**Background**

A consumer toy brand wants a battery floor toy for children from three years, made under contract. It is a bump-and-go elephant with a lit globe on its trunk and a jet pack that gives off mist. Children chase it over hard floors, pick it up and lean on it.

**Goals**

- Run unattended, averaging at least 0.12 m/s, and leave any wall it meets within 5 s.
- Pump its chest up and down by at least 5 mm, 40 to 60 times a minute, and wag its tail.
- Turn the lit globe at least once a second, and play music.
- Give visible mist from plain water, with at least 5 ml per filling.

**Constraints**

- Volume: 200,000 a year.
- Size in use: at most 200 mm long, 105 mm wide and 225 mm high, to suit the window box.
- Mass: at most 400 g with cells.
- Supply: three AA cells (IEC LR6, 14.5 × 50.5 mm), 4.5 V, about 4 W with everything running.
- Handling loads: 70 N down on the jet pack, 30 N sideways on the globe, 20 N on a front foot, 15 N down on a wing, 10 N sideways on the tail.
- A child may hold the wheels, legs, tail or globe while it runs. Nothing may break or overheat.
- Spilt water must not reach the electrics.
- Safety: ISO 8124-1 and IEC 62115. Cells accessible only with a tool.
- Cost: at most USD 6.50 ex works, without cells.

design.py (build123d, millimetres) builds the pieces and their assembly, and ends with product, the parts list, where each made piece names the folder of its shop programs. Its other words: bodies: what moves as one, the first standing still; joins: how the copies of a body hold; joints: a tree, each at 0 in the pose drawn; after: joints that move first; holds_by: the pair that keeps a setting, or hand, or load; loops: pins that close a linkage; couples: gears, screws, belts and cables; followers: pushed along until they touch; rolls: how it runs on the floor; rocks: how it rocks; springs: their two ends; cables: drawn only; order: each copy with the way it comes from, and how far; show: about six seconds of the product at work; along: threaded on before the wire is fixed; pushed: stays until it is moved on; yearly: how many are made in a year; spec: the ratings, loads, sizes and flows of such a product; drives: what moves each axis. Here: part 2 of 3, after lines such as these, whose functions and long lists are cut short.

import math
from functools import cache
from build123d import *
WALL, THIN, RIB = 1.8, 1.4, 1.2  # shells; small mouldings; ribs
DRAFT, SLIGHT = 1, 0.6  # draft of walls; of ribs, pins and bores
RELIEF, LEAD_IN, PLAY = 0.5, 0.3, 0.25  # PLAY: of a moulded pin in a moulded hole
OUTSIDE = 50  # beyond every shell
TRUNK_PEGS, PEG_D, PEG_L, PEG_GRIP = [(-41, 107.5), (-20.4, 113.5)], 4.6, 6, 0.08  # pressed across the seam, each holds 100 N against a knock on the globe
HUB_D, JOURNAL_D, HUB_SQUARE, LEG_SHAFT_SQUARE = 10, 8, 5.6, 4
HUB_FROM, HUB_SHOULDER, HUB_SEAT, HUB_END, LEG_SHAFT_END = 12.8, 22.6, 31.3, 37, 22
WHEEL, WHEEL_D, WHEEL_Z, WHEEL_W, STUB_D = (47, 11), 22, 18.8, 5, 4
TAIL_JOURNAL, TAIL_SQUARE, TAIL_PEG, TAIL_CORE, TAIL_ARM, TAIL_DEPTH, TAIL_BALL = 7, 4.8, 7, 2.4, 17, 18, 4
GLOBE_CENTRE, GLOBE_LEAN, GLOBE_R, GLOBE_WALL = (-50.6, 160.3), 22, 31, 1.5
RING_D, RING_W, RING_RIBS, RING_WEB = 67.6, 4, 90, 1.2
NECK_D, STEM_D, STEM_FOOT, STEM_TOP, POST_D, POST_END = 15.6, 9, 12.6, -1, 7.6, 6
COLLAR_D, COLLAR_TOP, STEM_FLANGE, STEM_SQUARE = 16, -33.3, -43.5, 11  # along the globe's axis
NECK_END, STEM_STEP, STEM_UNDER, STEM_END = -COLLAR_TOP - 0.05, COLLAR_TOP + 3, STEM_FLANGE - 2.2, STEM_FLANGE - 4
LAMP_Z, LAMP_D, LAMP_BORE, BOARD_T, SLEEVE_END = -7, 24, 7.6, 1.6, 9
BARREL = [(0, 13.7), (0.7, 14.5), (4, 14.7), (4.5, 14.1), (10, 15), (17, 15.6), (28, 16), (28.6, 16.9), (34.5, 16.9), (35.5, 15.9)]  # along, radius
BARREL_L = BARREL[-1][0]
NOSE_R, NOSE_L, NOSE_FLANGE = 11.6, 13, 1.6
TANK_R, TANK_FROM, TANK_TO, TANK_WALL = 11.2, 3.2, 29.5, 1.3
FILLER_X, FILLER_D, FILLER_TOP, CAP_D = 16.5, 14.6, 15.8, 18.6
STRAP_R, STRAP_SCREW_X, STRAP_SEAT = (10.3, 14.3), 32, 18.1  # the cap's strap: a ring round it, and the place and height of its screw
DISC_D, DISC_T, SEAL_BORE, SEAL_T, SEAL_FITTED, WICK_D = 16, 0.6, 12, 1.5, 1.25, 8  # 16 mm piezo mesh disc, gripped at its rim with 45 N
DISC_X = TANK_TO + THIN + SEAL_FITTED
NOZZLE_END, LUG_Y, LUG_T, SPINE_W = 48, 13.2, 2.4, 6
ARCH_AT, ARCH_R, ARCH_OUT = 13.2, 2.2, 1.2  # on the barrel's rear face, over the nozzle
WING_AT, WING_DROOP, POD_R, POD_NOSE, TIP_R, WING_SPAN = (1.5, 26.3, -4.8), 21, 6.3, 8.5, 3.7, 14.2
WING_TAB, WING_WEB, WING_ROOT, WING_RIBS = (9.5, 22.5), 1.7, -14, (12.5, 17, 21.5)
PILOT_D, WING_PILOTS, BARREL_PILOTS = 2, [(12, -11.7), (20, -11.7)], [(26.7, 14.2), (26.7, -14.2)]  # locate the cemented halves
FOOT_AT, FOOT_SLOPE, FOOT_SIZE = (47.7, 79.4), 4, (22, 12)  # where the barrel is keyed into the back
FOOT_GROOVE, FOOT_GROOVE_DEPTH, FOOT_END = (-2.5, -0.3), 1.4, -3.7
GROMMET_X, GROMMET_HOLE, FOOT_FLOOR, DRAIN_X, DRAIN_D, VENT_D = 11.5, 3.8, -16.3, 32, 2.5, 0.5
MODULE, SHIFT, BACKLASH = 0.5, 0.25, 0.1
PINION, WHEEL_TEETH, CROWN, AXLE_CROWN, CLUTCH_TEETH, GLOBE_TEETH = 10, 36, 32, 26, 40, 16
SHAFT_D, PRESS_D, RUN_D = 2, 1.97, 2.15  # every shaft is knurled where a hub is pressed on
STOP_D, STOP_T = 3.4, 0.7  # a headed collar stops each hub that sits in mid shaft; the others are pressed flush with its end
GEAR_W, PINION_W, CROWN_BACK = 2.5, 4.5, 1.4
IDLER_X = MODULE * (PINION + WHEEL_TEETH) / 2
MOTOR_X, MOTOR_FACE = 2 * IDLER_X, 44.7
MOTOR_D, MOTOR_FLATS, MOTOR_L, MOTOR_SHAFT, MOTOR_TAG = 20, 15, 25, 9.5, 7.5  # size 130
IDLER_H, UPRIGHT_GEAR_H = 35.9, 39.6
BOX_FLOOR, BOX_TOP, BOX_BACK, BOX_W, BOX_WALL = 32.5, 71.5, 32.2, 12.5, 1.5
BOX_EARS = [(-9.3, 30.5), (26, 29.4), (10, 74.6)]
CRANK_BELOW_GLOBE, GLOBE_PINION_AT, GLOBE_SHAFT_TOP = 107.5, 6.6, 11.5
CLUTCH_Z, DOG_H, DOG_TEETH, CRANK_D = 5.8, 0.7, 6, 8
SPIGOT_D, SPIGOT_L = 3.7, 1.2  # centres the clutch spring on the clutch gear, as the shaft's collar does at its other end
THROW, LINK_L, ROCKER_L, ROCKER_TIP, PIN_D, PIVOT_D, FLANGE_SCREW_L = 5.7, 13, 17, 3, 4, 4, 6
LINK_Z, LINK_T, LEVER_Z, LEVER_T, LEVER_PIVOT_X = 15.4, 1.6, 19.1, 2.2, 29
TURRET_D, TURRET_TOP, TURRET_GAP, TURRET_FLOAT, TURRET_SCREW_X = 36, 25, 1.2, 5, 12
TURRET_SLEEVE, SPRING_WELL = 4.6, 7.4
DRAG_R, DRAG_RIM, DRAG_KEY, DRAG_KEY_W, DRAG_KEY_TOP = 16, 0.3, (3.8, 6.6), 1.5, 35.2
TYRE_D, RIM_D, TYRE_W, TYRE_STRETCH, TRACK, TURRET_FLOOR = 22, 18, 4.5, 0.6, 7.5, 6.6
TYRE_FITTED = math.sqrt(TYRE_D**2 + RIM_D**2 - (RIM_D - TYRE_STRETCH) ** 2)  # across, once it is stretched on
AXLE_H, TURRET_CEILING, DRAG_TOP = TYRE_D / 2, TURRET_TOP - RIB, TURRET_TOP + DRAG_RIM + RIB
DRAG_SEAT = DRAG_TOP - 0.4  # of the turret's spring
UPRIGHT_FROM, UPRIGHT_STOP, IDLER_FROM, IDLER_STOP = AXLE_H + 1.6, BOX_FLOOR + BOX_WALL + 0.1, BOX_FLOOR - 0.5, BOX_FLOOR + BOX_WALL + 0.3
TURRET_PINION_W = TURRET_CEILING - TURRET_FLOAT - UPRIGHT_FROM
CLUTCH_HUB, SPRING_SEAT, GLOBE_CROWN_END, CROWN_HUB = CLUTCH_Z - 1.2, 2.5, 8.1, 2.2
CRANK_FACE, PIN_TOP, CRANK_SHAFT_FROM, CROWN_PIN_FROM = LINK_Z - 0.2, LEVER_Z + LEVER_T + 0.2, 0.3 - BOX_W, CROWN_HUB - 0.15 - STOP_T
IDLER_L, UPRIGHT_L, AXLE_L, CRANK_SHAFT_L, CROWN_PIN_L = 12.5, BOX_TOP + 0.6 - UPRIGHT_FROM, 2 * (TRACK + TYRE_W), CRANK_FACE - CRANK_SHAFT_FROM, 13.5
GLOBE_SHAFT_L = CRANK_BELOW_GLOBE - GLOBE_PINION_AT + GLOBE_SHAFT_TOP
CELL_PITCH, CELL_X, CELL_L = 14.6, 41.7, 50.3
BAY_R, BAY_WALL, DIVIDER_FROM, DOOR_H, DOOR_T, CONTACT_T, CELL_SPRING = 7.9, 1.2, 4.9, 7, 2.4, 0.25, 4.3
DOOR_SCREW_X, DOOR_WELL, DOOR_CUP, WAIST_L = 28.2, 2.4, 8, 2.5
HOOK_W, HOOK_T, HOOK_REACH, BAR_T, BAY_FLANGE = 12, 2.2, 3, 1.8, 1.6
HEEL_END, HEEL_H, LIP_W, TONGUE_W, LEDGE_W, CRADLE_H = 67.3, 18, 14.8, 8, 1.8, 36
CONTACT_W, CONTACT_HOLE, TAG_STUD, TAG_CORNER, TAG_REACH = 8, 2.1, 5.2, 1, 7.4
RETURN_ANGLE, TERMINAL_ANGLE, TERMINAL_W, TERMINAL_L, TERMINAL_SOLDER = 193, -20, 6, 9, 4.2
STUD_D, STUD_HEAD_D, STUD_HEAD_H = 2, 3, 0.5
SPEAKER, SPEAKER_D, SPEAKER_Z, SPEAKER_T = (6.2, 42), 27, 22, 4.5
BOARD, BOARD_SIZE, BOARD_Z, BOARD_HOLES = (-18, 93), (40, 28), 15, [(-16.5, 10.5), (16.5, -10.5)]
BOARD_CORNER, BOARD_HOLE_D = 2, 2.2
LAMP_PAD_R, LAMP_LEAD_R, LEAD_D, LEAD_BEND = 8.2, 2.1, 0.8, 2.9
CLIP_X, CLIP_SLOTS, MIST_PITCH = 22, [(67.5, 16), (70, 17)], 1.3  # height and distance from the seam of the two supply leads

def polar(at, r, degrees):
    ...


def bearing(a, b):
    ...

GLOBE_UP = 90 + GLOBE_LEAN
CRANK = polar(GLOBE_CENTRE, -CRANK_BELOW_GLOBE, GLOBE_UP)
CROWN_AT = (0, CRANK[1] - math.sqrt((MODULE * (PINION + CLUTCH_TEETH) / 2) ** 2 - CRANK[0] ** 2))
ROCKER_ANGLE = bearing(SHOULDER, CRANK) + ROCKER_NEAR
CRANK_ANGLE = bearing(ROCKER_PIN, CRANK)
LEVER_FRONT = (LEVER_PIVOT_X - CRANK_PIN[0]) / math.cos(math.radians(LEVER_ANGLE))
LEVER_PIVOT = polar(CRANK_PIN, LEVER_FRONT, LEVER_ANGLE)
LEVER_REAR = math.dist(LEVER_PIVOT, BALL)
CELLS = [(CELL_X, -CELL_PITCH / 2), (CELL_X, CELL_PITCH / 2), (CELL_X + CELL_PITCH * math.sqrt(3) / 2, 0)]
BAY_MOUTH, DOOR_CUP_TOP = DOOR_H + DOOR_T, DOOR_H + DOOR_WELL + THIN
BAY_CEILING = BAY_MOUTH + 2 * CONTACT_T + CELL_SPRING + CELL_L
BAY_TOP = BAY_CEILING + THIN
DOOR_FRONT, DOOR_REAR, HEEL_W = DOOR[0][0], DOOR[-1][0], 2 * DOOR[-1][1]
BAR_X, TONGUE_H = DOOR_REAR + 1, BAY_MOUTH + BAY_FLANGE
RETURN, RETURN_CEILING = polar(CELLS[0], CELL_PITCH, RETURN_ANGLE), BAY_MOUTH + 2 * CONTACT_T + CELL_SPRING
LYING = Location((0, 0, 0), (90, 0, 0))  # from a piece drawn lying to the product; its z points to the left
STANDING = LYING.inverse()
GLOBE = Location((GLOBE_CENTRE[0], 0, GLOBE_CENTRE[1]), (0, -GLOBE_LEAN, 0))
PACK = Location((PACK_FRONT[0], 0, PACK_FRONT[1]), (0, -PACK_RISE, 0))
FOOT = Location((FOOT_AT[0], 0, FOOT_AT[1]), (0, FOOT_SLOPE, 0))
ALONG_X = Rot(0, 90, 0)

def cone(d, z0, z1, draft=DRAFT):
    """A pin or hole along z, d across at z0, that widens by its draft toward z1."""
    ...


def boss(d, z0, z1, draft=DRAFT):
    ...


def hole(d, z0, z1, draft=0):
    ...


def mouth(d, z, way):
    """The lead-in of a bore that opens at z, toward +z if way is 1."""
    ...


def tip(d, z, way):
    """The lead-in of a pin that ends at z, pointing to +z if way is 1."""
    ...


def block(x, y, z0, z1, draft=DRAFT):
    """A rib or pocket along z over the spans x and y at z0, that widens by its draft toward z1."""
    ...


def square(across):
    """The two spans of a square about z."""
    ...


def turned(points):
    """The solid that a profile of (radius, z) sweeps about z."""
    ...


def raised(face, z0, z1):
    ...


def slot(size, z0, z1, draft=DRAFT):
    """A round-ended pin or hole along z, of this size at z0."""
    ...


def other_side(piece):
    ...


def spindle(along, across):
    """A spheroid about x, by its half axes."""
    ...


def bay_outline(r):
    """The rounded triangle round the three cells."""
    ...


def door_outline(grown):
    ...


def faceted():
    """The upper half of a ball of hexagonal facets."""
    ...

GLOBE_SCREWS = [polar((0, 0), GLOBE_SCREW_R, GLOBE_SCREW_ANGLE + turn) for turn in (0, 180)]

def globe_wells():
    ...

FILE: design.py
def make_lower_globe():
    """Drawn rim down, like the upper half."""
    with BuildPart() as room:
        Sphere(GLOBE_R - GLOBE_WALL, rotation=(90, 0, 0))
        with Locations(*[(x, -y) for x, y in GLOBE_SCREWS]):
            hole(6.7, RING_WEB / 2, OUTSIDE, DRAFT)
        hole(STEM_D + 2.4, SLEEVE_END, OUTSIDE, SLIGHT)  # a sleeve round the stem takes knocks off the shaft
        hole(STEM_D + 2, GLOBE_R - 5, GLOBE_R, 45)
    with BuildPart() as dome:
        add(faceted())
        boss(NECK_D, NECK_END, GLOBE_R - 3)
        add(room.part, mode=Mode.SUBTRACT)
        hole(STEM_FOOT + 0.5, -STEM_STEP - 0.5, -COLLAR_TOP, DRAFT)
        hole(STEM_D, SLEEVE_END, GLOBE_R, SLIGHT)
        add(globe_wells(), mode=Mode.SUBTRACT)
        with Locations(*[(x, -y) for x, y in GLOBE_SCREWS]):
            hole(2.2, 0, 2)
    return dome.part


def make_globe_ring():
    inner = GLOBE_R + 0.9
    with BuildPart() as ring:
        with BuildSketch():
            Polygon(*[polar((0, 0), RING_D / 2 - depth, (k + step) * 360 / RING_RIBS) for k in range(RING_RIBS) for step, depth in ((0, 0), (0.5, 0), (0.75, 0.5))], align=None)
            Circle(inner, mode=Mode.SUBTRACT)
        extrude(amount=RING_W / 2, both=True)
        with BuildSketch():  # clamped between the halves
            Circle(inner + 0.5)
            Circle(GLOBE_R - GLOBE_WALL, mode=Mode.SUBTRACT)
        extrude(amount=RING_WEB / 2, both=True)
    return ring.part


def make_stem():
    """The lamp board sits on its shoulder. Its flange and square are trapped in the trunk."""
    r, seat, foot, flange = STEM_D / 2, LAMP_BORE / 2 - 0.05, STEM_FOOT / 2, COLLAR_D / 2 + 1.6
    with BuildPart() as stem:
        add(turned([(0, STEM_TOP), (seat - 0.07, STEM_TOP), (seat, LAMP_Z), (r - 0.25, LAMP_Z), (r, STEM_STEP), (foot - 0.05, STEM_STEP - 0.2), (foot + 0.09, STEM_FLANGE), (flange, STEM_FLANGE), (flange, STEM_UNDER), (0, STEM_UNDER)]))
        add(block(*[(-STEM_SQUARE / 2, STEM_SQUARE / 2)] * 2, STEM_UNDER, STEM_END, 0))
        hole(5.4, STEM_TOP - 2, STEM_END, SLIGHT)
        hole(STEM_D - 0.6, STEM_STEP - 2.2, STEM_END, SLIGHT)
        hole(RUN_D, STEM_END, STEM_TOP)
        with GridLocations(2 * LAMP_LEAD_R, 0, 2, 1):  # for the lamp leads
            hole(1.1, STEM_TOP - 2.5, STEM_TOP)
    return stem.part


def make_collar():
    """Stands on the stem's flange; the globe's neck runs on its top."""
    r = COLLAR_D / 2
    with BuildPart() as collar:
        add(turned([(0, COLLAR_TOP), (r - 0.4, COLLAR_TOP), (r - 0.1, COLLAR_TOP - 0.8), (r, STEM_FLANGE), (0, STEM_FLANGE)]))
        hole(STEM_FOOT + 0.15, COLLAR_TOP, STEM_FLANGE, SLIGHT)
    return collar.part


def make_lamp_board():
    with BuildPart() as board:
        with BuildSketch():
            Circle(LAMP_D / 2)
            Circle(LAMP_BORE / 2, mode=Mode.SUBTRACT)
        extrude(amount=BOARD_T)
    return board.part


# ---------------------------------------------------------------- jet pack; round pieces are drawn with z along its axis and -x up
def barrel_body(inset):
    """Its end faces lean away from the seam."""
    if inset:
        profile = [(BARREL[3][1] - inset, 0), *((r - inset, x) for x, r in BARREL[3:7]), (BARREL[7][1] - inset, BARREL[7][0] + inset), (BARREL[7][1] - inset, BARREL_L)]
    else:
        profile = [(r, x) for x, r in BARREL]
    ends = [block((inset, BARREL_L - inset), (-20, 20), 0, z, -SLIGHT) for z in (20, -20)]
    return ALONG_X * turned([(0, -1), (profile[0][0], -1), *profile, (profile[-1][0], BARREL_L + 1), (0, BARREL_L + 1)]) & (ends[0] + ends[1])


def barrel_ends():
    """Openings for nose, nozzle and the nozzle's screws."""
    return [ALONG_X * cone(2 * NOSE_R + 0.2, -1, 2, 0), ALONG_X * cone(DISC_D + 0.4, BARREL_L - 2, BARREL_L + 1, 0), block((TANK_TO - 0.2, BARREL_L + 1), (-LUG_Y - 2.3, LUG_Y + 2.3), -2.3, 2.3, 0)]


def wing_roots(inset):
    return [Pos(FILLER_X + 1, side * 14) * spindle(13 - 2 * inset, 6.2 - inset) for side in (1, -1)]


def barrel_half(way):
    with BuildPart() as half:
        add(barrel_body(0))
        add(wing_roots(0))
        with Locations(*[(BARREL_L - 3.8, side * 16.4, 0) for side in (1, -1)]):  # lugs on the rear band
            Box(6, 3, 5)
        ribs = [block((x - RIB / 2, x + RIB / 2), sorted((side * (TANK_R + 1), side * 24)), 0, way * 12, SLIGHT) for x in WING_RIBS for side in (1, -1)]  # grip the wings' tabs
        ribs += [Pos(*at) * cone(PILOT_D + 1.9, 0, way * 12, SLIGHT) for at in BARREL_PILOTS]
        add([room.cut(*ribs) for room in (barrel_body(THIN), *wing_roots(THIN))], mode=Mode.SUBTRACT)
        split(bisect_by=Plane.XY, keep=Keep.TOP if way > 0 else Keep.BOTTOM)
        add([*barrel_ends(), *wing_notches(way)], mode=Mode.SUBTRACT)
    return half.part


def make_upper_barrel():
    with BuildPart() as half:
        add(barrel_half(1))
        with Locations((FILLER_X, 0)):
            hole(FILLER_D + 0.4, 8, 20)
        add((Pos(0, 0, ARCH_AT) * ALONG_X * (cone(2 * ARCH_R, BARREL_L - 0.5, BARREL_L + ARCH_OUT, 0) - cone(ARCH_R, BARREL_L - 0.5, BARREL_L + ARCH_OUT, 0))).split(Plane.XY.offset(ARCH_AT)))
        with Locations(*BARREL_PILOTS):
            hole(PILOT_D + 0.1, 0, 2.5)
        with Locations((STRAP_SCREW_X, 0)):  # for the screw that holds the cap's strap
            boss(4.8, 11.7, 16)
            hole(1.6, 11, 17)
    return half.part


def wing_place(side):
    return Pos(WING_AT[0], side * WING_AT[1], WING_AT[2]) * Rot(90 - side * (90 + WING_DROOP), 0, 0)


def wing_notches(way):
    """Room for the wings' tabs in the upper (1) or the lower (-1) half."""
    span = WING_AT[0] + WING_TAB[0] - 0.1, WING_AT[0] + WING_TAB[1] + 0.1
    face = lambda side: (wing_place(side) * Pos(0, 0, way * side * (WING_WEB + 0.03))) * Plane.XY
    return [block(span, sorted((side * (TANK_R + 0.5), side * 24)), 8 * way, -way, 0).split(face(side), Keep.TOP if side * way < 0 else Keep.BOTTOM) for side in (1, -1)]


FOOT_IN_PACK = PACK.inverse() * FOOT


def foot_grooves():
    """The shells' edges run in these; left, then right."""
    x, y = (v / 2 for v in FOOT_SIZE)
    return [FOOT_IN_PACK * block((-x - 2, x + 2), sorted((side * (y - FOOT_GROOVE_DEPTH), side * OUTSIDE)), *FOOT_GROOVE, 0) for side in (-1, 1)]


def foot_hollow(start, end):
    x, y = (v / 2 for v in FOOT_SIZE)
    return Pos(FOOT_IN_PACK.position.X, 0) * block((WALL - x, x - WALL), (2.7 - y, y - 2.7), start, end, SLIGHT)


def make_lower_barrel():
    x, y = (v / 2 for v in FOOT_SIZE)
    with BuildPart() as half:
        add(barrel_half(-1))
        add((Pos(FOOT_IN_PACK.position) * block((0.3 - x, x - 0.3), (-y, y), -6, 15, SLIGHT)).split(FOOT_IN_PACK * Plane.XY.offset(FOOT_END)) - barrel_body(THIN / 2))
        add([foot_hollow(FOOT_FLOOR, -8), foot_hollow(FOOT_FLOOR - THIN, -30), *foot_grooves()], mode=Mode.SUBTRACT)
        with Locations(*BARREL_PILOTS):
            boss(PILOT_D, 0, 2, 0)
            tip(PILOT_D, 2, 1)
        with Locations((GROMMET_X, 0)):  # the foot is shut off from the body
            hole(GROMMET_HOLE, FOOT_FLOOR - THIN, FOOT_FLOOR)
        with Locations((DRAIN_X, 0)):  # spilt water leaves behind the saddle
            hole(DRAIN_D, -12, -20)
    return half.part


def make_grommet():
    """Seals round the disc's two leads, and grips them."""
    neck = GROMMET_HOLE / 2 + 0.25
    with BuildPart() as grommet:
        add(turned([(0, 0.8), (neck + 0.7, 0.8), (neck + 0.7, 0), (neck, 0), (neck, -THIN), (neck + 0.2, -THIN - 0.2), (neck - 0.5, -THIN - 1.2), (0, -THIN - 1.2)]))
        with GridLocations(0, MIST_PITCH, 1, 2):
            hole(LEAD_D, -3, 1)
    return grommet.part


def make_nose_cone():
    with BuildPart() as nose:
        with BuildSketch(Plane.XZ):
            with BuildLine():
                outer = Spline((0, -NOSE_L), (3.6, 1 - NOSE_L), (8, -8), (10.5, -3.8), (NOSE_R, 0), tangents=[(1, 0), (0.15, 1)])
                inner = Spline((0, THIN - NOSE_L), (3, 2.3 - NOSE_L), (6.9, -7.2), (9.2, -3.3), (NOSE_R - THIN, 0.2), tangents=[(1, 0), (0.15, 1)])
                Polyline(outer @ 1, (NOSE_R, NOSE_FLANGE), (NOSE_R + 0.9, NOSE_FLANGE), (NOSE_R + 0.9, TANK_FROM - 0.2), (NOSE_R - THIN + 0.1, TANK_FROM - 0.2), inner @ 1)
                Line(outer @ 0, inner @ 0)
            make_face()
        revolve(axis=Axis.Z)
    return nose.part


def tank_room():
    return ALONG_X * cone(2 * (TANK_R - TANK_WALL), TANK_TO, TANK_FROM + TANK_WALL, -SLIGHT)


def make_tank():
    """Its room is 7.5 ml, of which wick, lid and pad leave 5.7 for water; only its filler neck shows."""
    with BuildPart() as tank:
        add(ALONG_X * cone(2 * TANK_R, TANK_TO, TANK_FROM, -SLIGHT))
        with Locations((FILLER_X, 0)):
            boss(FILLER_D, FILLER_TOP, 5)
            hole(FILLER_D - 2.8, 5, FILLER_TOP, SLIGHT)
        add(tank_room(), mode=Mode.SUBTRACT)
        add(ALONG_X * cone(3.6, TANK_FROM + TANK_WALL + 3, TANK_FROM + 1))  # spring seat
    return tank.part


def make_tank_lid():
    """Carries wick tube, the disc's seat and the nozzle's screws."""
    bore, face = TANK_R - TANK_WALL - 0.1, TANK_TO + THIN
    with BuildPart() as lid:
        with BuildSketch(Plane.XY.offset(TANK_TO)):
            Circle(TANK_R)
            SlotCenterToCenter(2 * LUG_Y, 4.3, rotation=90)
        extrude(amount=THIN)
        boss(2 * bore, TANK_TO, TANK_TO - 1.5, -DRAFT)
        hole(2 * bore - 2.4, TANK_TO - 1.5, TANK_TO, -DRAFT)
        boss(WICK_D + 2.8, TANK_TO - 7, TANK_TO)
        boss(DISC_D + 3, BARREL_L - THIN - 0.2, face)
        add(block((-1.7, 1.7), (-LUG_Y, LUG_Y), BARREL_L - THIN - 0.2, face))  # ties the screws' bosses to the seat
        hole(DISC_D + 0.4, face, BARREL_L, DRAFT)
        hole(WICK_D + 0.2, face, TANK_TO - 7, SLIGHT)
        add(block((DISC_D / 2 - 1, TANK_R), (-1.6, 1.6), face + 0.01, BARREL_L), mode=Mode.SUBTRACT)  # for the disc's leads
        with GridLocations(0, 2 * LUG_Y, 1, 2):
            boss(4, BARREL_L + 0.1, face)
            hole(1.6, TANK_TO, BARREL_L + 1)
    return lid.part


NOZZLE_Z = BARREL_L + 0.1


def make_nozzle():
    seat = DISC_X + DISC_T + SEAL_FITTED
    with BuildPart() as nozzle:
        add(turned([(5, seat), (DISC_D / 2, seat), (DISC_D / 2, NOZZLE_Z), (11.8, NOZZLE_Z), (11.7, NOZZLE_Z + 3), (10.8, NOZZLE_Z + 4.4), (9.7, NOZZLE_Z + 4.8), (9.4, NOZZLE_END - 3), (8.6, NOZZLE_END), (7.4, NOZZLE_END), (7.3, NOZZLE_Z + 1.5), (5.1, NOZZLE_Z + 1)]))
        spine = lambda z, r, half: Wire.make_polygon([(-r, -half, z), (-7.6, -half - 0.6, z), (-7.6, half + 0.6, z), (-r, half, z)])
        add(Solid.make_loft([spine(NOZZLE_Z, 12.4, SPINE_W / 2), spine(NOZZLE_Z + 4.6, 12, SPINE_W / 2 - 0.2), spine(NOZZLE_END, 9.9, SPINE_W / 2 - 1.2)], ruled=True))  # along the top
        with Locations((-6.8, 0)):  # the bore peaks under it
            hole(3.4, NOZZLE_Z + 4.6, NOZZLE_END, 2)
        add(turned([(8.4, NOZZLE_Z), (8.5, NOZZLE_Z + 2.8), (10, NOZZLE_Z + 2.8), (10.1, NOZZLE_Z)]), mode=Mode.SUBTRACT)
        with GridLocations(0, 2 * LUG_Y, 1, 2):
            boss(6.2, NOZZLE_Z + 5.4, NOZZLE_Z)
            hole(4.1, NOZZLE_Z + LUG_T, NOZZLE_END, DRAFT)
            hole(2.2, NOZZLE_Z, NOZZLE_END)
    return nozzle.part


def make_seal():
    with BuildPart() as seal:
        with BuildSketch():
            Circle(DISC_D / 2)
            Circle(SEAL_BORE / 2, mode=Mode.SUBTRACT)
        extrude(amount=SEAL_T)
    return seal.part


def cap_strap():
    """A ring that hugs the barrel. It is moulded to the cap's front and screwed down behind it, so it unfolds as the cap is drawn out."""
    under = BARREL[7][1] + 0.05
    axis = Pos(0, 0, -FILLER_TOP) * ALONG_X
    with BuildPart() as strap:
        with BuildSketch(Plane.XY.offset(-9)):
            Circle(STRAP_R[1])
            Circle(STRAP_R[0], mode=Mode.SUBTRACT)
            with Locations((-9.7, 0)):
                Rectangle(4.4, 8)
            with Locations((STRAP_SCREW_X - FILLER_X, 0)):
                Circle(3.5)
        extrude(amount=13)
        add(axis * cone(2 * (under + THIN), -20, 25, 0), mode=Mode.INTERSECT)
        add(axis * cone(2 * under, -20, 25, 0), mode=Mode.SUBTRACT)
        with Locations((STRAP_SCREW_X - FILLER_X, 0)):
            hole(7.2, STRAP_SEAT - FILLER_TOP, 4)
            hole(2.2, -2, 4)
    return strap.part


def make_filler_cap():
    plug = FILLER_D / 2 - 1
    with BuildPart() as cap:
        add(turned([(0, 2.6), (CAP_D / 2, 2.6), (CAP_D / 2, 0), (plug, 0), (plug, -3.6), (plug - 0.5, -4.4), (plug - 1.5, -4.4), (plug - 1.6, 0.6), (0, 0.6)]))
        fillet(cap.edges().filter_by(lambda e: e.geom_type == GeomType.CIRCLE and e.radius > CAP_D / 2 - 0.1), 1.1)
        hole(VENT_D, 2.6, 0, 15)  # lets air in as the water goes, and is too fine to let water out
        add(cap_strap())
    return cap.part


def pod(inset):
    """Half a pod: round nose, a bead, a band, and a tail cone."""
    r = POD_R - inset
    with BuildPart() as body:
        with BuildSketch():
            with BuildLine():
                nose = EllipticalCenterArc((POD_NOSE, 0), POD_NOSE - inset, r, start_angle=90, arc_size=90)
                band = [(POD_NOSE + 0.2, r + 0.25), (POD_NOSE + 0.9, r + 0.25), (POD_NOSE + 1.1, r), (26, r), (26.3, r + 0.4), (28.7, r + 0.4), (29, r - 0.2)] if not inset else [(28.5, r)]
                side = Polyline(nose @ 0, *band)
                tail = ThreePointArc(side @ 1, (32 - inset, 4.3 - inset / 2), (34.5 - inset, 0))
                Line(tail @ 1, nose @ 1)
            make_face()
        revolve(axis=Axis.X, revolution_arc=180)
    return body.part


def wing_tip(inset):
    with BuildPart() as body:
        with BuildSketch():
            with BuildLine():
                rear = EllipticalCenterArc((22.5, 0), 6 - inset, TIP_R - inset, start_angle=0, arc_size=90)
                front = EllipticalCenterArc((10.5, 0), 6 - inset, TIP_R - inset, start_angle=90, arc_size=90)
                Line(rear @ 1, front @ 0)
                Line(front @ 1, rear @ 0)
            make_face()
        revolve(axis=Axis.X, revolution_arc=180)
    return Pos(0, WING_SPAN) * body.part


@cache
def wing_shell():
    with BuildPart() as wing:
        with BuildSketch():
            Polygon((WING_TAB[0], WING_ROOT), (WING_TAB[1], WING_ROOT), (WING_TAB[1], 0), (24.5, 0), (23, WING_SPAN), (9.5, WING_SPAN), (8, 0), (WING_TAB[0], 0), align=None)
        extrude(amount=WING_WEB)
        add([pod(0), wing_tip(0)])
        add([pod(THIN), wing_tip(THIN)], mode=Mode.SUBTRACT)
    return wing.part


def make_wing_half():
    """The top of the right wing and the underside of the left."""
    with BuildPart() as wing:
        add(wing_shell())
        with Locations(*WING_PILOTS):
            boss(PILOT_D, 0, 0.2 - WING_WEB, 0)
            tip(PILOT_D, 0.2 - WING_WEB, -1)
    return wing.part


def make_mirrored_wing_half():
    with BuildPart() as wing:
        add(wing_shell())
        with Locations(*WING_PILOTS):
            hole(PILOT_D + 0.1, 0, WING_WEB)
    return other_side(wing.part)


# ---------------------------------------------------------------- gears
PRESSURE = math.radians(20)


def half_tooth(teeth, shift, r):
    """Half the angle that an involute tooth fills at radius r."""
    involute = lambda a: math.tan(a) - a
    base = MODULE * teeth / 2 * math.cos(PRESSURE)
    return (math.pi / 2 + 2 * shift * math.tan(PRESSURE) - BACKLASH / 2 / MODULE) / teeth + involute(PRESSURE) - involute(math.acos(min(base / r, 1)))


def spur(teeth, turn=0.0):
    """Pinions are shifted out and have a tooth at turn; wheels are shifted in and have a gap there."""
    shift = SHIFT if teeth < 20 else -SHIFT
    pitch = MODULE * teeth / 2
    root, tip = pitch + MODULE * (shift - 1.25), pitch + MODULE * (shift + 1)
    start = max(root, pitch * math.cos(PRESSURE))
    edges = []
    for k in range(teeth):
        middle = turn + (k + (teeth >= 20) / 2) * 360 / teeth
        at = lambda r, side, on=0: Vector(polar((0, 0), r, middle + on + side * math.degrees(half_tooth(teeth, shift, r))))
        for side in (-1, 1):
            edges.append(Edge.make_three_point_arc(at(start, side), at((start + tip) / 2, side), at(tip, side)))
            if start > root:
                edges.append(Edge.make_line(at(root, side), at(start, side)))
        edges += [Edge.make_line(at(tip, -1), at(tip, 1)), Edge.make_line(at(root, 1), at(root, -1, 360 / teeth))]
    return Face(Wire(edges))


def crown_root(pinion):
    return MODULE * (pinion / 2 + SHIFT + 1.25)


def crown_wheel(teeth, pinion):
    """Face teeth for a pinion whose axis lies in z = 0. They point to -z, with a gap on +x."""
    pitch, root = MODULE * teeth / 2, crown_root(pinion)
    rims = []
    for r in (pitch - 0.3, pitch + 0.5, pitch + 1.4):
        rolling = r * pinion / teeth
        flank = math.tan(math.acos(MODULE * pinion / 2 * math.cos(PRESSURE) / rolling))
        half = math.pi * r / teeth - rolling * half_tooth(pinion, SHIFT, rolling) - BACKLASH * 0.4
        tip = max(root - 2.1 * MODULE, rolling - (half - 0.11) / flank)
        rims.append(Wire.make_polygon([(r, side * (half + (z - rolling) * flank), z) for side, z in ((-1, root), (-1, tip), (1, tip), (1, root))]))
    with BuildPart() as wheel:
        boss(2 * pitch + 3.1, root, root + CROWN_BACK, 0)
        with PolarLocations(0, teeth, 180 / teeth):
            add(Solid.make_loft(rims, ruled=True))
    return wheel.part


def pinion(teeth, length):
    with BuildPart() as gear:
        extrude(spur(teeth), amount=length, dir=(0, 0, 1))
        hole(PRESS_D, 0, length)
        mouth(PRESS_D, length, 1)
    return gear.part


def make_motor_pinion():
    return pinion(PINION, PINION_W)


def make_turret_pinion():
    """Long, so that the turret can float along it."""
    return pinion(PINION, TURRET_PINION_W)


def make_globe_pinion():
    return pinion(GLOBE_TEETH, PINION_W)


def step_gear(hub, turn):
    with BuildPart() as gear:
        extrude(spur(WHEEL_TEETH), amount=GEAR_W, dir=(0, 0, 1))
        extrude(Pos(0, 0, GEAR_W) * spur(PINION, turn), amount=PINION_W, dir=(0, 0, 1))
        boss(3.9, -hub, 0, 0)
        hole(PRESS_D, -hub, GEAR_W + PINION_W)
        mouth(PRESS_D, -hub, -1)
    return gear.part


def make_idler_gear():
    return step_gear(IDLER_H - IDLER_STOP - STOP_T, 0)


def make_upright_gear():
    return step_gear(UPRIGHT_GEAR_H - UPRIGHT_STOP - STOP_T, 90)


CROWN_FACE = crown_root(PINION) + CROWN_BACK
AXLE_STOP = crown_root(PINION) - 0.1  # sunk in the axle crown, clear of the pinion


def make_crown_gear():
    with BuildPart() as gear:
        add(crown_wheel(CROWN, PINION))
        extrude(Pos(0, 0, CROWN_FACE) * spur(PINION, -90 - bearing(CROWN_AT, CRANK)), amount=PINION_W, dir=(0, 0, 1))
        boss(4.2, CROWN_HUB, CROWN_FACE)
        hole(RUN_D, 0, CROWN_FACE + PINION_W)
        mouth(RUN_D, CROWN_HUB, -1)
    return gear.part


def make_axle_crown():
    with BuildPart() as gear:
        add(crown_wheel(AXLE_CROWN, PINION))
        boss(4.6, TRACK - RIB - 0.5, CROWN_FACE)
        hole(PRESS_D, 0, TRACK)
        hole(STOP_D + 0.2, 0, AXLE_STOP + STOP_T)
        mouth(PRESS_D, AXLE_STOP + STOP_T, -1)
    return gear.part


def make_globe_crown():
    with BuildPart() as gear:
        add(crown_wheel(CROWN, GLOBE_TEETH))
        boss(5.4, SPRING_SEAT, GLOBE_CROWN_END, 0)
        hole(PRESS_D, 0, GLOBE_CROWN_END)
        mouth(PRESS_D, SPRING_SEAT, -1)
    return gear.part


def dogs(z0, z1, turn):
    """The clutch's ramped teeth, standing on z0."""
    rims = [Wire.make_polygon([(r, side * (r * math.tan(math.pi / DOG_TEETH / 2) + way * DOG_H / 2 - 0.04), z) for side, way, z in ((-1, 1, z0), (-1, -1, z1), (1, -1, z1), (1, 1, z0))]) for r in (2.2, CRANK_D / 2 - 0.3)]
    return [Rot(0, 0, turn + k * 360 / DOG_TEETH) * Solid.make_loft(rims, ruled=True) for k in range(DOG_TEETH)]


def make_clutch_gear():
    face = CLUTCH_Z + GEAR_W
    with BuildPart() as gear:
        extrude(Pos(0, 0, CLUTCH_Z) * spur(CLUTCH_TEETH, CRANK_ANGLE - bearing(CRANK, CROWN_AT)), amount=GEAR_W, dir=(0, 0, 1))
        boss(5.4, CLUTCH_HUB, CLUTCH_Z)
        boss(SPIGOT_D, CLUTCH_HUB - SPIGOT_L, CLUTCH_HUB)
        add(dogs(face, face + DOG_H, 180 / DOG_TEETH))
        hole(RUN_D, 0, face)
        mouth(RUN_D, CLUTCH_HUB - SPIGOT_L, -1)
    return gear.part


def make_crank():
    face = CLUTCH_Z + GEAR_W + DOG_H
    with BuildPart() as crank:
        with BuildSketch(Plane.XY.offset(HUB_FROM)):
            Circle(CRANK_D / 2)
            SlotCenterPoint((THROW / 2, 0), (THROW, 0), PIN_D + 1.8)
        extrude(amount=CRANK_FACE - HUB_FROM)
        boss(CRANK_D, face, HUB_FROM, 0)
        add(dogs(face, face - DOG_H, 0))
        with Locations((THROW, 0)):  # a flange screw in the pin keeps the tail lever on, and that the link
            boss(PIN_D, CRANK_FACE, PIN_TOP, 0)
            tip(PIN_D, PIN_TOP, 1)
            hole(1.5, PIN_TOP - FLANGE_SCREW_L - 1.5, PIN_TOP, SLIGHT)
        hole(PRESS_D, 0, LINK_Z)
        mouth(PRESS_D, face, -1)
    return crank.part


def make_leg_link():
    with BuildPart() as link:
        with BuildSketch():
            SlotCenterPoint((LINK_L / 2, 0), (LINK_L, 0), PIN_D + 3.4)
        extrude(amount=LINK_T)
        boss(PIN_D + 2.4, LEVER_Z - 0.2 - LINK_Z, LINK_T)  # this long eye keeps the link square, and the tail lever keeps it on
        with Locations((0, 0), (LINK_L, 0)):
            hole(PIN_D + PLAY, 0, LEVER_Z)
            mouth(PIN_D + PLAY, 0, -1)
    return link.part


def make_leg_hub():
    """Square on its shaft as it is in its leg, so both legs come in step whichever way it is pressed on."""
    with BuildPart() as hub:
        boss(HUB_D - 0.4, HUB_SHOULDER, HUB_FROM, SLIGHT)
        boss(JOURNAL_D, HUB_SEAT, HUB_SHOULDER, SLIGHT)
        add(block(*square(HUB_SQUARE), HUB_SEAT, HUB_END, -SLIGHT) & block(*square(HUB_SQUARE - 0.8), HUB_END, HUB_SEAT, 45))
        hole(2.2, HUB_END, LEG_SHAFT_END + 2, -SLIGHT)
        add(leg_shaft_seat(), mode=Mode.SUBTRACT)
    return hub.part


def leg_shaft_seat():
    """Tight on the shaft's end, which stops on its floor."""
    return [block(*square(LEG_SHAFT_SQUARE - PEG_GRIP), LEG_SHAFT_END, HUB_FROM, SLIGHT), block(*square(LEG_SHAFT_SQUARE - 0.2), HUB_FROM + 0.5, HUB_FROM, 45)]


def make_rocker():
    """The right hub, with the arm that the link works. At either end of the swing the arm, not the clutch, bears a child's 20 N on a foot: 30 MPa."""
    with BuildPart() as rocker:
        with BuildSketch(Plane.XY.offset(HUB_FROM)):
            with Locations(Rot(0, 0, -ROCKER_ANGLE)):
                Polygon((0, -HUB_D / 2), (ROCKER_L, -ROCKER_TIP), (ROCKER_L, ROCKER_TIP), (0, HUB_D / 2), align=None)
            Circle(HUB_D / 2)
            with Locations(polar((0, 0), ROCKER_L, -ROCKER_ANGLE)):
                Circle(ROCKER_TIP)
        extrude(amount=CRANK_FACE - HUB_FROM)
        add(make_leg_hub())
        add(leg_shaft_seat(), mode=Mode.SUBTRACT)
        with Locations(polar((0, 0), ROCKER_L, -ROCKER_ANGLE)):
            boss(PIN_D, CRANK_FACE, LEVER_Z - 0.4, 0)
            tip(PIN_D, LEVER_Z - 0.4, 1)
    return rocker.part


def make_tail_lever():
    """A seesaw: its slot rides on the crank pin and its fork holds the tail's ball."""
    slot_at, fork = THROW + LEVER_FRONT, TAIL_BALL + PLAY
    with BuildPart() as lever:
        with BuildSketch():
            Polygon((-slot_at, -3), (0, -5), (LEVER_REAR - 4, -3), (LEVER_REAR - 4, 3), (0, 5), (-slot_at, 3), align=None)
            Circle(5.5)
            with Locations((-slot_at, 0)):
                SlotCenterToCenter(2 * THROW + 0.6, PIN_D + 4.4)
                SlotCenterToCenter(2 * THROW + 0.6, PIN_D + PLAY, mode=Mode.SUBTRACT)
            Circle((PIVOT_D + PLAY) / 2, mode=Mode.SUBTRACT)
        extrude(amount=LEVER_T)
        with BuildSketch(Plane.XY.offset(LEVER_T)):
            prong = [(LEVER_REAR - 7, fork / 2 + 2.2), (LEVER_REAR - 2, fork / 2 + 2.2), (LEVER_REAR + 3.5, fork / 2 + 1)]
            Polygon(*((x, -y) for x, y in prong), *prong[::-1], align=None)
        extrude(amount=TAIL_ARM - 1.6 - LEVER_Z - LEVER_T)
        with BuildSketch(Plane.XY.offset(LEVER_T)):
            with Locations((LEVER_REAR + 1, 0)):
                SlotOverall(12.6, fork)
        extrude(amount=TAIL_ARM - 1.6 - LEVER_Z - LEVER_T, mode=Mode.SUBTRACT)
        split(bisect_by=Plane((LEVER_REAR + 3.6, 0, TAIL_ARM + 1.4 - LEVER_Z), z_dir=(0.3, 0, 1)), keep=Keep.BOTTOM)  # clears the rump
    return lever.part


# ---------------------------------------------------------------- gearbox and turret
BOX_ROOF = GLOBE_PINION_AT + PINION_W + 0.6 + BOX_WALL
BOX_OUTLINE = [(-11.5, BOX_FLOOR), (BOX_BACK, BOX_FLOOR), (BOX_BACK, BOX_TOP), (-2, BOX_TOP), polar(polar(CRANK, BOX_ROOF, GLOBE_UP), 7, GLOBE_LEAN), polar(polar(CRANK, BOX_ROOF, GLOBE_UP), -8, GLOBE_LEAN), (-23.2, 54), (-16.5, 47.6), (-11.5, 47.6)]


def mitred(corners, inset):
    """A counter-clockwise polygon, moved in."""
    corners = [Vector(*p) for p in corners]
    normals = [Vector(0, 0, 1).cross(b - a).normalized() for a, b in zip(corners, corners[1:] + corners[:1])]
    return Wire.make_polygon([p + (m + n) * (inset / (1 + m.dot(n))) for p, m, n in zip(corners, normals[-1:] + normals, normals)])


def box_body(inset):
    return Solid.make_loft([Pos(0, 0, z) * mitred(BOX_OUTLINE, inset + z * math.tan(math.radians(SLIGHT))) for z in (0, BOX_W - inset)], ruled=True)

def box_seats():
    """Half seats in the seam, for shafts, turret spring, motor and the drag plate's key. The upright shaft runs in floor and roof."""
    top = MOTOR_FACE + MOTOR_L
    standing = [
        cone(RUN_D, BOX_FLOOR - 1, BOX_TOP + 1, 0),
        cone(SPRING_WELL, DRAG_TOP - 1, BOX_FLOOR, 0),
        Pos(IDLER_X, 0) * cone(RUN_D, BOX_FLOOR - 1, MOTOR_FACE + 1, 0),
        Pos(MOTOR_X, 0) * cone(6.15, MOTOR_FACE - 3, MOTOR_FACE + 1, 0),
        Pos(MOTOR_X, 0) * cone(10.2, top - 1, top + 3, 0),
        GLOBE * cone(RUN_D, 9 - CRANK_BELOW_GLOBE, 20 - CRANK_BELOW_GLOBE, 0),
    ]
    return [STANDING * seat for seat in standing] + [block((MOTOR_X - 2, MOTOR_X + 2), (top - 1, top + 3), 8.8, -1), block((DRAG_KEY[0] - 0.4, DRAG_KEY[1] + 0.3), (DRAG_TOP - 1, DRAG_KEY_TOP), DRAG_KEY_W / 2 + 0.15, -1)]


def box_wells(floor):
    return [Pos(*at) * cone(4.75, floor, BOX_W, SLIGHT) for at in BOX_EARS]


def box_half(floor):
    inner, flats = BOX_W - BOX_WALL, MOTOR_FLATS / 2 + 0.03
    with BuildPart() as half:
        add(box_body(0))
        add(STANDING * cone(SPRING_WELL + 2 * BOX_WALL, DRAG_TOP, BOX_FLOOR + 0.5, 0))
        add(STANDING * GLOBE * cone(5.4, BOX_ROOF - 0.5 - CRANK_BELOW_GLOBE, BOX_ROOF + 4 - CRANK_BELOW_GLOBE, 0))
        split(bisect_by=Plane.XY)
        with Locations(*BOX_EARS):
            boss(7.2, BOX_W, 0, SLIGHT)
        add(box_body(BOX_WALL), mode=Mode.SUBTRACT)
        add(block((IDLER_X - 3.5, BOX_BACK - 1), (MOTOR_FACE - 1.5, MOTOR_FACE - 0.05), 0, inner + 0.2, SLIGHT))
        for h in (MOTOR_FACE + 5, MOTOR_FACE + 19):  # cradle
            can = STANDING * Pos(MOTOR_X, 0) * cone(MOTOR_D + 0.2, h - 1, h + 3, 0) & block((MOTOR_X - flats, MOTOR_X + flats), (h - 2, h + 4), inner, -1, SLIGHT)
            add(block((MOTOR_X - flats - 1.6, BOX_BACK - 1), (h, h + RIB), 0, inner + 0.2, SLIGHT) - can)
        add(box_seats(), mode=Mode.SUBTRACT)
        add(box_wells(floor), mode=Mode.SUBTRACT)
    return half.part


def make_left_gearbox():
    shelf = UPRIGHT_GEAR_H + GEAR_W + PINION_W + 0.3
    with BuildPart() as half:
        add(box_half(8))
        add(block((-3, 3), (shelf, shelf + 1.5), -1.2, BOX_W - 1, SLIGHT))  # keeps the upright gear down, and is clear of its shaft
        add([STANDING * cone(RUN_D + 0.5, shelf - 1, shelf + 3, 0), block((-RUN_D / 2 - 0.25, RUN_D / 2 + 0.25), (shelf - 1, shelf + 3), 0, -2, 0)], mode=Mode.SUBTRACT)
        with Locations(CRANK):
            boss(5.4, GLOBE_CROWN_END + 0.2, BOX_W - 1)
            hole(RUN_D, BOX_W, GLOBE_CROWN_END, SLIGHT)
        with Locations(SPEAKER):  # keeps the speaker in its seat
            boss(6, SPEAKER_Z - 0.05, BOX_W)
            hole(3.6, BOX_W, SPEAKER_Z, DRAFT)
        with Locations(*BOX_EARS):
            hole(1.8, 0, 8, SLIGHT)
    return half.part


def make_right_gearbox():
    with BuildPart() as half:
        add(box_half(1.8))
        with Locations(CROWN_AT):
            seat, floor = CROWN_FACE + PINION_W + 0.2, CROWN_PIN_FROM + CROWN_PIN_L
            boss(4.8, seat, BOX_W - 1)
            boss(4.8, floor + RIB, BOX_W)
            hole(PRESS_D, seat, floor)
            mouth(PRESS_D, seat, -1)
        with Locations(CRANK):
            boss(CRANK_D + 2.8, CLUTCH_Z + GEAR_W + 0.3, BOX_W - 1)  # keeps the globe crown from bottoming in its pinion
            hole(CRANK_D + PLAY, BOX_W, 5, SLIGHT)
        with Locations(LEVER_PIVOT):
            boss(5.6, LEVER_Z - 0.1, BOX_W)
            boss(PIVOT_D, LEVER_Z - 0.1, PIN_TOP, 0)
            tip(PIVOT_D, PIN_TOP, 1)
            hole(1.55, BOX_W + 0.5, OUTSIDE, SLIGHT)
        with Locations(*BOX_EARS):
            hole(2.6, 0, 2)
    return other_side(half.part)


def axle_ribs(z0, z1):
    return [block((-5, 5), sorted((side * (TRACK - 0.3 - RIB), side * (TRACK - 0.3))), z0, z1, SLIGHT) for side in (1, -1)]


def axle_seat():
    return Pos(0, 0, AXLE_H) * LYING * cone(RUN_D, -TRACK, TRACK, 0)


def make_turret():
    """Its sleeve runs on the greased upright shaft, which turns the way it swivels; nothing else guides it."""
    r, ceiling = TURRET_D / 2, TURRET_CEILING
    with BuildPart() as turret:
        add(turned([(r, AXLE_H), (r - 0.25, TURRET_TOP - 1), (r - 1.2, TURRET_TOP), (0, TURRET_TOP), (0, ceiling), (r - 0.25 - RIB, ceiling), (r - RIB, AXLE_H)]))
        boss(TURRET_SLEEVE, BOX_FLOOR - 0.3, TURRET_TOP, SLIGHT)
        add(axle_ribs(AXLE_H, ceiling))
        with PolarLocations(0, 2):  # keep the axle and its loose wheel in place
            add(block((-RIB / 2, RIB / 2), (TRACK + TYRE_W + 0.25, r - 1), AXLE_H, ceiling, SLIGHT))
        add(axle_seat(), mode=Mode.SUBTRACT)
        hole(RUN_D, AXLE_H, BOX_FLOOR)
        mouth(RUN_D, BOX_FLOOR - 0.3, 1)
        with GridLocations(2 * TURRET_SCREW_X, 0, 2, 1):
            boss(4.2, AXLE_H, ceiling, SLIGHT)
            hole(1.7, AXLE_H, AXLE_H + 10, -SLIGHT)
    return turret.part


def make_drag_plate():
    """Keyed to the gearbox and floating with the turret. All the turret's load passes through its dry rim, whose friction keeps the heading."""
    r, under = DRAG_R + RIB / 2, TURRET_TOP + DRAG_RIM
    with BuildPart() as plate:
        add(turned([(0, under), (r - RIB - DRAG_RIM, under), (r - RIB, TURRET_TOP), (r, TURRET_TOP), (r, DRAG_TOP), (0, DRAG_TOP)]))
        hole(SPRINGS["turret"][0] + PLAY, DRAG_SEAT, DRAG_TOP, DRAFT)
        add(block(DRAG_KEY, (-DRAG_KEY_W / 2, DRAG_KEY_W / 2), DRAG_TOP, DRAG_KEY_TOP, -SLIGHT))
        hole(TURRET_SLEEVE + 0.15 + PLAY, TURRET_TOP, BOX_FLOOR)
        mouth(TURRET_SLEEVE + 0.15 + PLAY, under, -1)
    return plate.part


def turret_bowl(inset):
    """A shallow dish, with a blister under the axle crown."""
    r, guard = TURRET_D / 2 - inset, MODULE * AXLE_CROWN / 2 + 1.9 + RIB - inset
    dish = turned([(0, TURRET_FLOOR + inset), (TURRET_SCREW_X - inset / 4, TURRET_FLOOR + inset), (r - 0.05, 9.4 + inset * 0.6), (r, AXLE_H + inset), (0, AXLE_H + inset)])
    return dish + (Pos(0, 0, AXLE_H) * LYING * cone(2 * guard, -TRACK, TRACK, 0) & block((-guard, guard), (0.6 + inset, CROWN_FACE + 1.6 - inset), 0, AXLE_H - 1, SLIGHT))


def turret_wells():
    return [Pos(side * TURRET_SCREW_X, 0) * cone(4.2, AXLE_H - THIN, 0) for side in (1, -1)]


def make_turret_cover():
    with BuildPart() as room:
        add(turret_bowl(RIB))
        add(axle_ribs(AXLE_H, 0), mode=Mode.SUBTRACT)
        with GridLocations(2 * TURRET_SCREW_X, 0, 2, 1):
            hole(6.6, AXLE_H, 0, DRAFT)
    with BuildPart() as cover:
        add(turret_bowl(0))
        add(room.part, mode=Mode.SUBTRACT)
        with PolarLocations(0, 2), Locations((0, TRACK + TYRE_W / 2)):
            add(block((-TYRE_FITTED / 2 - 0.5, TYRE_FITTED / 2 + 0.5), (-TYRE_W / 2 - 0.3, TYRE_W / 2 + 0.4), 0, AXLE_H, 0), mode=Mode.SUBTRACT)
        add([axle_seat(), *turret_wells()], mode=Mode.SUBTRACT)
        with GridLocations(2 * TURRET_SCREW_X, 0, 2, 1):
            hole(2.2, 0, AXLE_H)
    return cover.part


def wheel(d, width, bore):
    hub, rim, web = bore / 2 + 1.4, d / 2 - 1.4, (width - 1.5) / 2
    with BuildPart() as disc:
        add(turned([(bore / 2, 0), (hub, 0), (hub + 0.1, web), (rim - 0.1, web), (rim, 0), (d / 2, 0), (d / 2, width), (rim, width), (rim - 0.1, width - web), (hub + 0.1, width - web), (hub, width), (bore / 2, width)]))
        mouth(bore, 0, -1)
        mouth(bore, width, 1)
    return disc.part


def ridge(d):
    """Keys a tyre on its rim."""
    r, middle = d / 2, TYRE_W / 2
    return turned([(r - 0.2, middle - 0.8), (r + 0.5, middle - 0.3), (r + 0.5, middle + 0.3), (r - 0.2, middle + 0.8)])


def tyre_rim(bore):
    with BuildPart() as disc:
        add([wheel(RIM_D, TYRE_W, bore), ridge(RIM_D)])
    return disc.part


def make_drive_wheel():
    return tyre_rim(PRESS_D)


def make_loose_wheel():
    return tyre_rim(RUN_D)


def make_support_wheel():
    with BuildPart() as disc:
        add(wheel(WHEEL_D, WHEEL_W, STUB_D + PLAY))
        fillet(disc.edges().filter_by(lambda e: e.geom_type == GeomType.CIRCLE and e.radius > WHEEL_D / 2 - 0.1), 1)
    return disc.part


def make_tyre():
    with BuildPart() as tyre:
        with BuildSketch():
            Circle(TYRE_D / 2)
            Circle((RIM_D - TYRE_STRETCH) / 2, mode=Mode.SUBTRACT)
        extrude(amount=TYRE_W)
        add(ridge(RIM_D - TYRE_STRETCH), mode=Mode.SUBTRACT)
        fillet(tyre.edges().filter_by(lambda e: e.geom_type == GeomType.CIRCLE and e.radius > TYRE_D / 2 - 0.1), 0.8)
    return tyre.part


def shaft(length, stop=None):
    """stop: where its collar begins."""
    with BuildPart() as rod:
        boss(SHAFT_D, 0, length, 0)
        chamfer(rod.edges().filter_by(GeomType.CIRCLE), LEAD_IN)
        if stop is not None:
            boss(STOP_D, stop, stop + STOP_T, 0)
    return rod.part


SHAFTS = {  # length, and the place of the collar
    "idler": (IDLER_L, IDLER_STOP - IDLER_FROM),
    "upright": (UPRIGHT_L, UPRIGHT_STOP - UPRIGHT_FROM),
    "axle": (AXLE_L, AXLE_L / 2 + AXLE_STOP),
    "crank": (CRANK_SHAFT_L, -SPRING_SEAT - CRANK_SHAFT_FROM),
    "crown": (CROWN_PIN_L, 0),
}


def make_idler_shaft():
    return shaft(*SHAFTS["idler"])


def make_upright_shaft():
    return shaft(*SHAFTS["upright"])


def make_axle():
    return shaft(*SHAFTS["axle"])


def make_crank_shaft():
    return shaft(*SHAFTS["crank"])


def make_crown_pin():
    """Stands in the right half alone, so that the upright shaft passes its head."""
    return shaft(*SHAFTS["crown"])


def make_globe_shaft():
    return shaft(GLOBE_SHAFT_L)


def make_leg_shaft():
    with BuildPart() as bar:
        with BuildSketch():
            Rectangle(LEG_SHAFT_SQUARE, LEG_SHAFT_SQUARE)
        extrude(amount=LEG_SHAFT_END, both=True)
    return bar.part


def coil(outer, wire, fitted):
    with BuildPart() as spring:
        boss(outer, 0, fitted, 0)
        hole(outer - 2 * wire, 0, fitted)
    return spring.part


SPRINGS = {  # outer diameter, wire, fitted length, free length, coils
    "turret": (6.7, 0.4, BOX_FLOOR - DRAG_SEAT, 17, 8),  # 1.2 to 0.6 N: too weak to raise the chest when the globe meets a wall, so the driven wheel stays down
    "clutch": (5, 0.5, CLUTCH_HUB + SPRING_SEAT, 13, 5),  # 7 N: slips at 31 N mm; legs, tail and globe take 10
    "wick": (4.4, 0.3, 7, 10, 7),
    "cell": (5.4, 0.5, CELL_SPRING, 7, 3),  # 4.9 N, with 2.7 mm of travel
}


def make_turret_spring():
    return coil(*SPRINGS["turret"][:3])


def make_clutch_spring():
    return coil(*SPRINGS["clutch"][:3])


def make_wick_spring():
    return coil(*SPRINGS["wick"][:3])


def make_cell_spring():
    return coil(*SPRINGS["cell"][:3])


# ---------------------------------------------------------------- battery bay
CONTACTS = {  # from the end with the spring or the plus, toward the other
    "top bridge": (CELLS[1], bearing(CELLS[1], CELLS[0])),
    "door bridge": (CELLS[2], bearing(CELLS[2], CELLS[1])),
    "return bridge": (CELLS[0], RETURN_ANGLE),
    "plus": (CELLS[2], 180),
    "minus": (RETURN, TERMINAL_ANGLE),
}
BRIDGE_STUDS = (0, CELL_PITCH / 2)
STUDS = {"top bridge": BRIDGE_STUDS, "door bridge": BRIDGE_STUDS, "return bridge": BRIDGE_STUDS, "plus": (TAG_STUD,), "minus": (0,)}
MINUS_SOLDER = polar(RETURN, TERMINAL_SOLDER, TERMINAL_ANGLE)


def studs(names, z, way, staked):
    """Studs that stand on z. Each is moulded plain, and staked hot over its contact."""
    plate = z + way * CONTACT_T
    with Locations(*[polar(CONTACTS[name][0], s, CONTACTS[name][1]) for name in names for s in STUDS[name]]):
        boss(STUD_D, z, plate + way * STUD_HEAD_H * (1 if staked else (STUD_HEAD_D / STUD_D) ** 2), 0)
        if staked:
            boss(STUD_HEAD_D, plate, plate + way * STUD_HEAD_H, 0)


def bay_body(inset):
    with BuildPart() as body:
        extrude(Pos(0, 0, BAY_MOUTH) * bay_outline(BAY_R + BAY_WALL - inset), amount=BAY_TOP - BAY_MOUTH - inset * THIN / BAY_WALL, dir=(0, 0, 1), taper=SLIGHT)
    return body.part


def hook_window():
    return block((BAR_X - 6, BAR_X), (-HOOK_W / 2 - 0.3, HOOK_W / 2 + 0.3), BAY_MOUTH + BAR_T + HOOK_T + 0.6, BAY_MOUTH - 1)


def terminal_pocket(wall):
    """Round the minus contact and its spring, outside the cells' room."""
    size = [v + 0.6 + 2 * wall for v in (TERMINAL_L, TERMINAL_W)]
    return contact("minus", 0) * Pos((TERMINAL_L - TERMINAL_W) / 2, 0) * slot(size, RETURN_CEILING + wall, BAY_MOUTH, SLIGHT)


def make_battery_box(staked=True):
    """A tongue in front and a heel behind lie on ledges in the shells."""
    heel, lip, tongue = ((-wide / 2, wide / 2) for wide in (HEEL_W, LIP_W, TONGUE_W))
    with BuildPart() as room:
        add(bay_body(BAY_WALL))
        with Locations(tuple(sum(v) / 3 for v in zip(*CELLS))), PolarLocations(CELL_PITCH / math.sqrt(12), 3, 60):  # dividers between the cells
            add(block((DIVIDER_FROM, BAY_R + 1), (-0.5, 0.5), BAY_MOUTH, BAY_TOP, SLIGHT), mode=Mode.SUBTRACT)
    with BuildPart() as box:
        add(block((BAR_X - 6, HEEL_END), heel, BAY_MOUTH, HEEL_H + BAY_FLANGE, -SLIGHT))
        add([block((HEEL_END - 1, HEEL_END), lip, BAY_MOUTH, HEEL_H, SLIGHT), block((HEEL_END - 1, HEEL_END + LEDGE_W), lip, HEEL_H, HEEL_H + BAY_FLANGE, 0)])
        add(block((BAR_X - 7, HEEL_END - THIN), [v * 0.82 for v in heel], BAY_MOUTH + BAR_T, HEEL_H + 3, SLIGHT), mode=Mode.SUBTRACT)  # leaves the bar that the door hooks over
        add([bay_body(0), raised(door_outline(0), BAY_MOUTH, TONGUE_H), terminal_pocket(BAY_WALL)])
        add(block((DOOR_FRONT - LEDGE_W, DOOR_SCREW_X), tongue, TONGUE_H, TONGUE_H + BAY_FLANGE, 0))
        with Locations((DOOR_SCREW_X, 0)):
            boss(DOOR_CUP + 2.8, DOOR_CUP_TOP + THIN, BAY_MOUTH)
            boss(5.4, DOOR_CUP_TOP + 9.5, BAY_MOUTH)
            hole(DOOR_CUP + 0.4, DOOR_CUP_TOP, BAY_MOUTH, DRAFT)
            hole(2.05, DOOR_CUP_TOP, DOOR_CUP_TOP + 10, SLIGHT)
        add([room.part, hook_window(), terminal_pocket(0)], mode=Mode.SUBTRACT)
        with Locations(contact("return bridge", BAY_MOUTH) * Pos(CELL_PITCH / 2, 0)):  # the door's contact and its stud pass under the wall
            add(slot((CELL_PITCH + CONTACT_W + 0.8, CONTACT_W + 0.8), 0, CONTACT_T + 0.2, 0), mode=Mode.SUBTRACT)
            hole(STUD_HEAD_D + 0.8, 0, CONTACT_T + STUD_HEAD_H + 0.25)
        studs(("top bridge", "plus"), BAY_CEILING, -1, staked)
        studs(("minus",), RETURN_CEILING, -1, staked)
        for at, ceiling in ((CELLS[2], BAY_CEILING), (MINUS_SOLDER, RETURN_CEILING)):  # the leads are soldered to the contacts through these
            with Locations(at):
                hole(3, ceiling, ceiling + THIN)
    return box.part


def make_battery_door(staked=True):
    """Four springs press on it with 20 N; its hook bears that at 3 MPa, and a drop with the cells in at 20."""
    with BuildPart() as door:
        add(raised(door_outline(0), DOOR_H, BAY_MOUTH))
        with BuildSketch(Plane.XZ):  # hook
            x, toe = DOOR_REAR, BAY_MOUTH + BAR_T + 0.05
            Polygon((x - HOOK_T, BAY_MOUTH), (x, BAY_MOUTH), (x, toe - 0.5), (x + 0.5, toe), (x + HOOK_REACH, toe), (x + HOOK_REACH, toe + HOOK_T - 0.8), (x + HOOK_REACH - 0.8, toe + HOOK_T), (x - HOOK_T, toe + HOOK_T), align=None)
        extrude(amount=HOOK_W / 2, both=True)
        studs(("door bridge", "return bridge"), BAY_MOUTH, 1, staked)
        with Locations((DOOR_SCREW_X, 0)):  # the screw's head lies sunk, and a thin lip round its waist keeps it in the door
            boss(DOOR_CUP - 0.2, DOOR_CUP_TOP, BAY_MOUTH)
            hole(5.4, DOOR_H + DOOR_WELL, DOOR_H, DRAFT)
            hole(2.8, DOOR_H, DOOR_CUP_TOP - 0.4)
            hole(2.3, DOOR_H, DOOR_CUP_TOP)
    return door.part


def round_ended_contact(length, width, holes):
    with BuildPart() as plate:
        with BuildSketch():
            SlotCenterPoint(((length - width) / 2, 0), (0, 0), width)
            with Locations(*[(x, 0) for x in holes]):
                Circle(CONTACT_HOLE / 2, mode=Mode.SUBTRACT)
        extrude(amount=CONTACT_T)
    return plate.part


def make_bridge_contact():
    return round_ended_contact(CELL_PITCH + CONTACT_W, CONTACT_W, BRIDGE_STUDS)


def make_minus_contact():
    """Its spring takes the minus off the door."""
    return round_ended_contact(TERMINAL_L, TERMINAL_W, STUDS["minus"])


HALF_TAG = [(-CONTACT_W / 2, CONTACT_W / 2), (3, CONTACT_W / 2), (TAG_REACH, 1.6)]
PLUS_OUTLINE = [*((x, -y) for x, y in HALF_TAG), *HALF_TAG[::-1]]


def make_plus_contact():
    with BuildPart() as plate:
        with BuildSketch():
            Polygon(*PLUS_OUTLINE, align=None)
            fillet(vertices(), TAG_CORNER)
            with Locations((TAG_STUD, 0)):
                Circle(CONTACT_HOLE / 2, mode=Mode.SUBTRACT)
        extrude(amount=CONTACT_T)
    return plate.part


def make_main_board():
    with BuildPart() as board:
        with BuildSketch():
            RectangleRounded(*BOARD_SIZE, BOARD_CORNER)
            with Locations(*BOARD_HOLES):
                Circle(BOARD_HOLE_D / 2, mode=Mode.SUBTRACT)
        extrude(amount=BOARD_T)
    return board.part


# ---------------------------------------------------------------- bought parts
def tapping(d, length):
    with BuildPart() as screw:
        add(turned([(0, -length), (0.1 * d, -length), (d / 2, 0.8 * d - length), (d / 2, 0), (0.95 * d, 0), (0.95 * d, 0.48 * d), (0.64 * d, 0.83 * d), (0, 0.83 * d)]))
        with Locations((0, 0, 0.83 * d)):
            Box(d, 0.22 * d, 0.9 * d, mode=Mode.SUBTRACT)
            Box(0.22 * d, d, 0.9 * d, mode=Mode.SUBTRACT)
    return screw.part


def make_flange_screw():
    with BuildPart() as screw:
        add(tapping(2, FLANGE_SCREW_L))
        boss(6, 0, 0.5, 0)
    return screw.part


def make_door_screw():
    with BuildPart() as screw:
        add(tapping(2.6, 10))
        add(cone(3, 0, -WAIST_L, 0) - cone(1.9, 0, -WAIST_L, 0), mode=Mode.SUBTRACT)
    return screw.part


def make_motor():
    """Its shaft points along z from the front face."""
    with BuildPart() as motor:
        with BuildSketch():
            Circle(MOTOR_D / 2)
            Rectangle(MOTOR_FLATS, MOTOR_D + 1, mode=Mode.INTERSECT)
        extrude(amount=-MOTOR_L)
        boss(6, 0, 1.6, 0)
        boss(10, -MOTOR_L - 2, -MOTOR_L, 0)
        with Locations(*[(0, side * MOTOR_TAG, -MOTOR_L - 2) for side in (1, -1)]):  # solder tags
            Box(2, 0.4, 4)
        hole(SHAFT_D + 0.06, 1 - MOTOR_L, 2)
        hole(13, 4 - MOTOR_L, -2)
    return motor.part


def make_motor_rotor():
    with BuildPart() as rotor:
        boss(SHAFT_D, 1.2 - MOTOR_L, MOTOR_SHAFT, 0)
        boss(12.4, 4.2 - MOTOR_L, -2.2, 0)
    return rotor.part
